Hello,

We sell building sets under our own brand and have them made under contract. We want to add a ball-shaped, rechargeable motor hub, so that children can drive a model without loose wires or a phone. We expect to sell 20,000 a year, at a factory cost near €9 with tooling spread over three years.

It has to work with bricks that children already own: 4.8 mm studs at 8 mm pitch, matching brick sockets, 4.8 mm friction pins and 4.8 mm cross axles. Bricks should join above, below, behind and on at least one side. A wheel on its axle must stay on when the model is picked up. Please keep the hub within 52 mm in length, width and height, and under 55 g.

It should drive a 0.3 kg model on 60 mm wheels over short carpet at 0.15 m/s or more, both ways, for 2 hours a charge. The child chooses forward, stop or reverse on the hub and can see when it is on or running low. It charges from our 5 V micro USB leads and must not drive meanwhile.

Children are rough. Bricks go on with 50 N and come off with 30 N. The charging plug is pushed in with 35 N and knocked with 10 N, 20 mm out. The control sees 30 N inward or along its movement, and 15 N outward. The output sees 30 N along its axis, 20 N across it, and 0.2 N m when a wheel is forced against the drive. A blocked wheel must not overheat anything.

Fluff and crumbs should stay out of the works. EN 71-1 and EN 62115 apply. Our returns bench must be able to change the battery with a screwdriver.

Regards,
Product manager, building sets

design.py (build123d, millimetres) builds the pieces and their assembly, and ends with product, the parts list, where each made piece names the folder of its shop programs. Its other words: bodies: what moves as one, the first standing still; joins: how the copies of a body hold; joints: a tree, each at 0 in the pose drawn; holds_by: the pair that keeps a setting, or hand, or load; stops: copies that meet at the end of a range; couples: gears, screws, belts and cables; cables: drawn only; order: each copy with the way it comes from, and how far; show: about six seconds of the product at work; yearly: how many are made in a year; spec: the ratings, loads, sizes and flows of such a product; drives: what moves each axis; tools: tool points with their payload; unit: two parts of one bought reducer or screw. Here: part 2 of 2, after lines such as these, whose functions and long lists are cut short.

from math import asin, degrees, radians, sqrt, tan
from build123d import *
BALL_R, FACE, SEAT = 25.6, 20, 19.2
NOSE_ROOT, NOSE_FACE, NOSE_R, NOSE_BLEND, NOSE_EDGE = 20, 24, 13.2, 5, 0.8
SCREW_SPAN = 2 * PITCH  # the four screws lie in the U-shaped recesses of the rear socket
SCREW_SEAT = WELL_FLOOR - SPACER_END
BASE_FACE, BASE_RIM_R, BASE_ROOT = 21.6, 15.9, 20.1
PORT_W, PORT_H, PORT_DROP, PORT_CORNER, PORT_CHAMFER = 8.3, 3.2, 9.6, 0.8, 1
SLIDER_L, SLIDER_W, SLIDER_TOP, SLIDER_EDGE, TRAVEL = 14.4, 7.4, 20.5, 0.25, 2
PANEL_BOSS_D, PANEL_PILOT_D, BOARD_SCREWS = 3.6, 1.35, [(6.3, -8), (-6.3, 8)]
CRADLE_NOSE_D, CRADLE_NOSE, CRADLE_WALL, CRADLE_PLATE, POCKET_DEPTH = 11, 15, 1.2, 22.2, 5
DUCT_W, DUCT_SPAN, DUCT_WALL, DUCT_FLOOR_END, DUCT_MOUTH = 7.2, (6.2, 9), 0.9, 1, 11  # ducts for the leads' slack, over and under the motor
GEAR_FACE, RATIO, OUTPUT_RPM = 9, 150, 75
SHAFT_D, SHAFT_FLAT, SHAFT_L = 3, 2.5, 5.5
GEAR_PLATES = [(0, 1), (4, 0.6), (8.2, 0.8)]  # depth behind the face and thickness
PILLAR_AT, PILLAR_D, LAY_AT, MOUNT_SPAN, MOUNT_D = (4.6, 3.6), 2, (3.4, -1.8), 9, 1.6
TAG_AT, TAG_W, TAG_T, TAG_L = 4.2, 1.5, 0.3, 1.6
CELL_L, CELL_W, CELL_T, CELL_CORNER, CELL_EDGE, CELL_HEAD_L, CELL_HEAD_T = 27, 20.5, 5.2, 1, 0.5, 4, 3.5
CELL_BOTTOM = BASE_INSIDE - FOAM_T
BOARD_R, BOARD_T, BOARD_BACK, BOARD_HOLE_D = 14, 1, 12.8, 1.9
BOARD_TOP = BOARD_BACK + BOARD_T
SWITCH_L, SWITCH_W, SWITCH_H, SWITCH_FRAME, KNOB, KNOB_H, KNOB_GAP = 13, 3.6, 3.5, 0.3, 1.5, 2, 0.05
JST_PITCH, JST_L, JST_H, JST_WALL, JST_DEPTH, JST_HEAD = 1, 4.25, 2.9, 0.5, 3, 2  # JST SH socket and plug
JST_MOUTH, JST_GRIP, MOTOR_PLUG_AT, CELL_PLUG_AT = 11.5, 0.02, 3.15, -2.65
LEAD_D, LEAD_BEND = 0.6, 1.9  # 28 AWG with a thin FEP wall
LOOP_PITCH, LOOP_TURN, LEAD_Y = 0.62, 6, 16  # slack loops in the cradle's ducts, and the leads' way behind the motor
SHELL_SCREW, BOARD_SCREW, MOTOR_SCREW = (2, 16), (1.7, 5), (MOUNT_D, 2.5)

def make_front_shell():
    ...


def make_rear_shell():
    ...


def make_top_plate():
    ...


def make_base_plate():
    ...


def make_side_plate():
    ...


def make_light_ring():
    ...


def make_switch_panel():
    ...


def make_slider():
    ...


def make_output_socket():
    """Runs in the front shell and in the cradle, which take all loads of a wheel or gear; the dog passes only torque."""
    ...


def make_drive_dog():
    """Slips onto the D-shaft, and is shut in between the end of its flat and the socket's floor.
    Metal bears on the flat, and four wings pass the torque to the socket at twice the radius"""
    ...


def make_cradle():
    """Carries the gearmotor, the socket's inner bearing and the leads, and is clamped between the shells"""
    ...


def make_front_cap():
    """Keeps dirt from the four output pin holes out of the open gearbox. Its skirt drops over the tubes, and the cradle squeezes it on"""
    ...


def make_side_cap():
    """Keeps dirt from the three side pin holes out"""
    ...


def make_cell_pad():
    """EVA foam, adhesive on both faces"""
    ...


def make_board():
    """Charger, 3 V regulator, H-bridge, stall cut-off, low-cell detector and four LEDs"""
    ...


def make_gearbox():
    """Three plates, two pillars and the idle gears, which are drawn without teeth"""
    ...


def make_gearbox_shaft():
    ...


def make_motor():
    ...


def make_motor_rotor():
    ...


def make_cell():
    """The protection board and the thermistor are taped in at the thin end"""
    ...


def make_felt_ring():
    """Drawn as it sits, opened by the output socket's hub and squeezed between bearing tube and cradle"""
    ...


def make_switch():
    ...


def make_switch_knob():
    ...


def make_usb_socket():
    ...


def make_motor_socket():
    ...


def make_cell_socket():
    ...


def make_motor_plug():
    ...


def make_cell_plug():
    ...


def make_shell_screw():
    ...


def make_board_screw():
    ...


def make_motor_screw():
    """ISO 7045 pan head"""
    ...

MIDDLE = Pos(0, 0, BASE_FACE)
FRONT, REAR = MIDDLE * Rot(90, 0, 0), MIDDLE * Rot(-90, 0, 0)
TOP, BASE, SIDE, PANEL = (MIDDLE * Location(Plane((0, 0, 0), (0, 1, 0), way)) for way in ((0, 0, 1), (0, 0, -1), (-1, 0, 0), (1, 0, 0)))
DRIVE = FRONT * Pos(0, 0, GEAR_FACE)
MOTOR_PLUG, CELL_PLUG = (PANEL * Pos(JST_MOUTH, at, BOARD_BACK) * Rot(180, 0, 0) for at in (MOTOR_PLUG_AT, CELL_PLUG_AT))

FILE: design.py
if __name__ == "__main__":
    shell_screw, board_screw, motor_screw = make_shell_screw(), make_board_screw(), make_motor_screw()
    assembly = Compound(children=[
        FRONT * make_front_shell(),  # Front shell-1
        REAR * make_rear_shell(),  # Rear shell-1
        TOP * make_top_plate(),  # Top plate-1
        BASE * make_base_plate(),  # Base plate-1
        SIDE * make_side_plate(),  # Side plate-1
        PANEL * make_light_ring(),  # Light ring-1
        PANEL * make_switch_panel(),  # Switch panel-1
        PANEL * make_slider(),  # Slider-1
        FRONT * make_output_socket(),  # Output socket-1
        FRONT * make_drive_dog(),  # Drive dog-1
        FRONT * make_cradle(),  # Cradle-1
        FRONT * make_front_cap(),  # Front cap-1
        FRONT * Pos(0, 0, CRADLE_NOSE) * make_felt_ring(),  # Felt ring-1
        SIDE * make_side_cap(),  # Side cap-1
        BASE * Pos(0, 0, CELL_BOTTOM) * make_cell_pad(),  # Cell pad-1
        MIDDLE * Pos(0, 0, -CELL_BOTTOM) * make_cell(),  # Cell-1
        DRIVE * make_gearbox(),  # Gearbox-1
        DRIVE * make_gearbox_shaft(),  # Gearbox shaft-1
        DRIVE * make_motor(),  # Motor-1
        DRIVE * make_motor_rotor(),  # Motor rotor-1
        PANEL * Pos(0, 0, BOARD_BACK) * make_board(),  # Board-1
        PANEL * Pos(0, 0, BOARD_TOP) * make_switch(),  # Switch-1
        PANEL * Pos(0, 0, BOARD_TOP) * make_switch_knob(),  # Switch knob-1
        PANEL * Pos(0, -PORT_DROP, BOARD_TOP) * make_usb_socket(),  # USB socket-1
        MOTOR_PLUG * make_motor_socket(),  # Motor socket-1
        MOTOR_PLUG * make_motor_plug(),  # Motor plug-1
        CELL_PLUG * make_cell_socket(),  # Cell socket-1
        CELL_PLUG * make_cell_plug(),  # Cell plug-1
        *[REAR * Pos(0, 0, SCREW_SEAT) * at * shell_screw for at in GridLocations(SCREW_SPAN, SCREW_SPAN, 2, 2)],  # Shell screw
        *[PANEL * Pos(*at, BOARD_BACK) * Rot(180, 0, 0) * board_screw for at in BOARD_SCREWS],  # Board screw
        *[DRIVE * Pos(0, 0, CRADLE_WALL) * at * motor_screw for at in GridLocations(MOUNT_SPAN, 0, 2, 1)],  # Motor screw
    ])


# Each lead's slack, which lets its plug be drawn and gripped, is pushed into a duct of the cradle as a loop
PLUG_X, PLUG_Y = BOARD_BACK - JST_H / 2, JST_MOUTH + JST_HEAD
LOOP_HEIGHT, BEND_Y = sum(DUCT_SPAN) / 2, LEAD_Y - LEAD_BEND


def lead(colour, side, lane, plug_z, *start):
    """A lead from its start points (x, y, z, direction), measured from the ball's centre, round a loop in the duct
    over (side 1) or under (side -1) the motor, and between the cradle's walls to its way in a plug. Lane 0 is the innermost."""
    r, z = LEAD_BEND + lane * LOOP_PITCH, side * LOOP_HEIGHT
    across = side * (DUCT_W / 2 - LEAD_D + (lane - 2) * LOOP_PITCH)
    turn = abs(z - across) - LEAD_BEND
    points = [*start, (-r, LOOP_TURN, z, [0, -1, 0]), (0, LOOP_TURN - r, z, [1, 0, 0]), (r, LOOP_TURN, z, [0, 1, 0]), (r, BEND_Y, z, [0, 1, 0]),
              (r, LEAD_Y, z - side * LEAD_BEND, [0, 0, -side]), (r + turn, LEAD_Y, across, [1, 0, 0]),
              (PLUG_X - LEAD_Y + PLUG_Y, LEAD_Y, across, [1, 0, 0]), (PLUG_X, PLUG_Y, plug_z, [0, -1, 0])]
    return {"d": LEAD_D, "finish": f"{colour} plastic", "through": [["housing", [x, y, z + BASE_FACE], way] for x, y, z, way in points]}


def motor_lead(colour, lane, *start):
    r = LEAD_BEND + lane * LOOP_PITCH
    return lead(colour, 1, lane, MOTOR_PLUG_AT + (lane - 1.5) * JST_PITCH, *start,
                (-r, LEAD_Y, LOOP_HEIGHT - LEAD_BEND, [0, 0, 1]), (-r, BEND_Y, LOOP_HEIGHT, [0, -1, 0]))


def cell_lead(colour, lane):
    r, y = LEAD_BEND + lane * LOOP_PITCH, CELL_L / 2 - CELL_CORNER
    return lead(colour, -1, lane, CELL_PLUG_AT + (1 - lane) * JST_PITCH, (-r, y, CELL_HEAD_T - CELL_BOTTOM, [0, 0, 1]),
                (-r, y, -LOOP_HEIGHT - LEAD_BEND, [0, 0, 1]), (-r, y - LEAD_BEND, -LOOP_HEIGHT, [0, -1, 0]))


WHITE, MINT = "#ece6e2 plastic", "#8fcfc0 plastic"
GEARMOTOR = f"N20 geared DC motor 3 V {OUTPUT_RPM} rpm, 0.5 A stalled, with {RATIO}:1 metal spur gearbox and {SHAFT_D} x {SHAFT_L} D-shaft"
SLIDE_SWITCH = "slide switch DP3T with detents, 2 mm a step, 6 V 0.5 A"
BACK, OUT = [0, 1, 0], [1, 0, 0]

product = {
    "name": "Brick-compatible motor hub",
    "yearly": 20000,
    "pieces": {
        "Front shell": {"folder": "front_shell", "material": "ABS", "finish": WHITE},
        "Rear shell": {"folder": "rear_shell", "material": "ABS", "finish": WHITE},
        "Top plate": {"folder": "top_plate", "material": "ABS", "finish": MINT},
        "Base plate": {"folder": "base_plate", "material": "ABS", "finish": MINT},
        "Side plate": {"folder": "side_plate", "material": "ABS", "finish": MINT},
        "Light ring": {"folder": "light_ring", "material": "PC", "finish": WHITE},
        "Switch panel": {"folder": "switch_panel", "material": "ABS", "finish": WHITE},
        "Slider": {"folder": "slider", "material": "ABS", "finish": MINT},
        "Output socket": {"folder": "output_socket", "material": "acetal (POM)", "finish": MINT},
        "Drive dog": {"folder": "drive_dog", "material": "zinc", "finish": "zinc"},
        "Cradle": {"folder": "cradle", "material": "ABS", "finish": "dark grey plastic"},
        "Front cap": {"folder": "front_cap", "material": "silicone", "finish": "clear"},
        "Side cap": {"folder": "side_cap", "material": "silicone", "finish": "clear"},
        "Cell pad": {"folder": "cell_pad", "material": "foam", "finish": "black rubber"},
        "Board": {"folder": "board", "material": "FR4", "finish": "black plastic"},
        "Felt ring": {"bought": "wool felt ring, 8.2 bore x 10 x 2", "finish": "black rubber", "grams": 0.01},
        "Cell": {"bought": "lithium polymer pouch cell 502025, 3.7 V 200 mAh, 3 C, 27 x 20.5 x 5.2 with protection board and 10k NTC thermistor", "finish": "aluminium", "grams": 4.5},
        "Gearbox": {"bought": GEARMOTOR, "finish": "brass", "material": "brass", "grams": 3,
                    "threads": [{"male": False, "d": MOUNT_D, "pitch": 0.35, "from": [x, 0, 0], "to": [x, 0, -GEAR_PLATES[0][1]]} for x in (-MOUNT_SPAN / 2, MOUNT_SPAN / 2)]},
        "Gearbox shaft": {"bought": GEARMOTOR, "finish": "steel", "material": "steel", "grams": 0.8},
        "Motor": {"bought": GEARMOTOR, "finish": "zinc steel", "material": "steel", "grams": 4.5},
        "Motor rotor": {"bought": GEARMOTOR, "finish": "copper", "material": "steel", "grams": 1.7},
        "Switch": {"bought": SLIDE_SWITCH, "finish": "zinc steel", "grams": 0.4},
        "Switch knob": {"bought": SLIDE_SWITCH, "finish": "black plastic", "grams": 0.1},
        "USB socket": {"bought": "micro USB type B socket, vertical, through-hole, straight mouth, 5 V 1 A", "finish": "steel", "inside": "black plastic", "grams": 0.3},
        "Motor socket": {"bought": "JST SH socket SM02B-SRSS-TB, 2-way, 1 A", "finish": "ivory plastic", "grams": 0.1},
        "Cell socket": {"bought": "JST SH socket SM03B-SRSS-TB, 3-way, 1 A", "finish": "ivory plastic", "grams": 0.1},
        "Motor plug": {"bought": "JST SH plug SHR-02V-S, keyed, 1 A", "finish": "white plastic", "grams": 0.05},
        "Cell plug": {"bought": "JST SH plug SHR-03V-S, keyed, 1 A", "finish": "white plastic", "grams": 0.05},
        "Shell screw": {"bought": "TAPPING {}x{}".format(*SHELL_SCREW)},
        "Board screw": {"bought": "TAPPING {}x{}".format(*BOARD_SCREW)},
        "Motor screw": {"bought": "ISO7045 M{}x{}".format(*MOTOR_SCREW)},
    },
    "bodies": {
        "housing": ["Front shell-1"],
        "output": ["Output socket-1", "Drive dog-1", "Gearbox shaft-1"],
        "rotor": ["Motor rotor-1"],
        "slider": ["Slider-1", "Switch knob-1"],
    },
    "joins": [
        ["Slider-1", "Switch knob-1", "press"],
        ["Side cap-1", "Side plate-1", "press"],  # stretched over the tubes
        ["Felt ring-1", "Front cap-1", "press"],  # gripped by the cap's bore
        ["Cell pad-1", "Base plate-1", "glue"],  # the pad's own adhesive
        ["Cell-1", "Cell pad-1", "glue"],  # the pad's own adhesive
        *[[part, "Board-1", "solder"] for part in ("Switch-1", "USB socket-1", "Motor socket-1", "Cell socket-1")],
        ["Motor plug-1", "Motor socket-1", "press"],  # plugged in, and held by its contacts' friction
        ["Cell plug-1", "Cell socket-1", "press"],  # plugged in, and held by its contacts' friction
    ],
    "joints": [
        {"name": "output", "type": "hinge", "on": "housing", "moves": "output", "at": [0, -FACE, BASE_FACE], "axis": [0, -1, 0]},
        {"name": "rotor", "type": "hinge", "on": "housing", "moves": "rotor", "at": [0, 0, BASE_FACE], "axis": [0, -1, 0]},
        {"name": "switch", "type": "slide", "on": "housing", "moves": "slider", "at": [BOARD_TOP + SWITCH_H, 0, BASE_FACE], "axis": [0, 1, 0],
         "range": [-TRAVEL, TRAVEL], "holds_by": ["Switch-1", "Switch knob-1"]},
    ],
    "stops": [{"joint": "switch", "at": end, "between": ["Switch knob-1", "Switch-1"]} for end in (-TRAVEL, TRAVEL)],
    "couples": [{"follows": "rotor", "drive": "output", "ratio": RATIO, "between": ["Motor rotor-1", "Gearbox shaft-1"], "unit": True}],
    # Stalled on the cell, 0.46 A gives 0.95 mN m at the rotor, through 150:1 at 65 % efficiency; the speed is that without load
    "drives": [{"joint": "output", "by": ["Motor-1", "Motor rotor-1"], "rated": 0.025, "peak": 0.09, "speed": OUTPUT_RPM * 6, "brake": False}],
    "tools": [{"on": "Output socket-1", "at": [0, -NOSE_FACE, BASE_FACE], "payload_kg": 0.3}],  # a model on wheels, which is driven and not lifted
    # Rails
    #   VBUS  5 V, 0.1 A       USB socket J1 -> charger U1 (BQ21040); also holds the bridge asleep through Q1
    #   VBAT  3.7 V, 0.5 A     protected cell (3 C, 0.6 A) -> three leads (plus, minus, thermistor) -> socket BT1 -> resettable fuse F1 (0.5 A) against shorts
    #   +3V0  3.0 V, 0.5 A     VBAT -> one pole of the slide switch SW1 (0.5 A) -> regulator U2 (TLV75730, 1 A)
    # Loads and inputs
    #   Motor: H-bridge U3 (DRV8837, 1.8 A) -> socket J2 -> two leads; the other pole of SW1 chooses the direction. 0.15 A rated, 0.46 A at a start or stall
    #   Stop: the middle position of SW1 parts the cell from regulator and bridge
    #   Stall: shunt R9 -> comparator U5; over 0.25 A for longer than a start (0.4 s when stalled) the bridge is latched off until SW1 passes its middle
    #   Reset: the middle contact of SW1 -> Q2, which empties the cut-off's delay capacitor, and R14, which releases U5, however fast the switch is thrown
    #   Output turned by hand: the Zener diode D5 holds +3V0 under 4.7 V, too low to pass back through U2 into a full cell
    #   Cell thermistor: yellow lead -> BT1 -> TS input of U1
    #   Ring: two running LEDs on +3V0, a low-cell LED on the detector U4 (3.3 V), a charging LED on U1
    "cables": [
        motor_lead("red", 1, (TAG_AT, LEAD_Y, TAG_W / 2, [-1, 0, 1]), (0, LEAD_Y, LOOP_HEIGHT - 2 * LEAD_BEND - LOOP_PITCH, [-1, 0, 0])),
        motor_lead("blue", 2, (-TAG_AT, LEAD_Y, TAG_W / 2, [0, 0, 1])),
        cell_lead("red", 0), cell_lead("black", 1), cell_lead("yellow", 2),
    ],
    "order": [
        {"group": "switch unit", "steps": [
            {"put": ["Board-1"]},
            {"put": ["Motor socket-1", "Cell socket-1"], "from": [-1, 0, 0], "travel": 10},
            {"put": ["Switch-1", "Switch knob-1"], "from": OUT, "travel": 10},
            {"put": ["USB socket-1"], "from": OUT, "travel": 10},
            {"put": ["Slider-1"], "from": OUT, "travel": 10},
            {"put": ["Light ring-1"], "from": OUT, "travel": 15},
            {"put": ["Switch panel-1"], "from": OUT, "travel": 15},
            {"put": ["Board screw-1", "Board screw-2"], "from": [-1, 0, 0], "travel": 12},
        ]},
        {"group": "drive", "steps": [
            {"put": ["Cradle-1"]},
            {"put": ["Gearbox-1", "Gearbox shaft-1", "Motor-1", "Motor rotor-1"], "from": BACK, "travel": 35},
            {"put": ["Motor screw-1", "Motor screw-2"], "from": [0, -1, 0], "travel": 10},
        ]},
        {"group": "side", "steps": [{"put": ["Side plate-1"]}, {"put": ["Side cap-1"], "from": OUT, "travel": 8}]},
        {"group": "base", "steps": [
            {"put": ["Base plate-1"]},
            {"put": ["Cell pad-1"], "from": [0, 0, 1], "travel": 8},
            {"put": ["Cell-1"], "from": [0, 0, 1], "travel": 8},
        ]},
        {"put": ["Front shell-1"]},
        {"put": ["Output socket-1"], "from": BACK, "travel": 30},
        {"put": ["Drive dog-1"], "from": BACK, "travel": 25},
        {"put": ["Front cap-1"], "from": BACK, "travel": 25},
        {"put": ["Felt ring-1"], "from": BACK, "travel": 25},
        {"put": ["@drive"], "from": BACK, "travel": 30},
        {"put": ["@base"], "from": BACK, "travel": 40},
        {"put": ["@side"], "from": BACK, "travel": 40},
        {"put": ["@switch unit"], "from": BACK, "travel": 40},
        {"put": ["Motor plug-1", "Cell plug-1"], "from": BACK, "travel": 12},
        {"put": ["Top plate-1"], "from": BACK, "travel": 40},
        {"put": ["Rear shell-1"], "from": BACK, "travel": 25},
        {"put": [f"Shell screw-{n}" for n in range(1, 5)], "from": BACK, "travel": 40},
    ],
    "show": [
        {"move": {"switch": TRAVEL}, "seconds": 0.4},
        {"light": True, "seconds": 0.1},
        {"move": {"output": 900}, "seconds": 2, "steady": True},
        {"move": {"switch": 0}, "light": False, "seconds": 0.5},
        {"move": {"switch": -TRAVEL}, "seconds": 0.4},
        {"light": True, "seconds": 0.1},
        {"move": {"output": 0}, "seconds": 2, "steady": True},
        {"move": {"switch": 0}, "light": False, "seconds": 0.5},
    ],
    "spec": {
        "grams": 45,
        "size": [46.3, 44.7, 43.3],
        "volts": 3.7,
        "run_hours": 2,
        "loads": [
            {"on": "Top plate-1", "newtons": 50, "way": [0, 0, -1]},  # a brick pressed on
            {"on": "Side plate-1", "newtons": 30, "way": [-1, 0, 0]},  # a brick pulled off
            {"on": "USB socket-1", "newtons": 35, "way": [-1, 0, 0]},  # the plug pushed in
            {"on": "USB socket-1", "newtons": 50, "way": [0, 0, -1]},
            {"on": "Slider-1", "newtons": 30, "way": [-1, 0, 0]},  # a brick pressed on
            {"on": "Slider-1", "newtons": 15, "way": [1, 0, 0]},  # a brick pulled off
            {"on": "Output socket-1", "newtons": 30, "way": [0, 1, 0]},  # an axle pushed in
            {"on": "Output socket-1", "newtons": 20, "way": [0, 0, 1]},  # a hand leaning on a wheeled model
            {"joint": "switch", "newtons": 30},  # pushed against its end
            {"joint": "output", "newton_metres": 0.2},  # a wheel forced against the running motor
        ],
    },
}
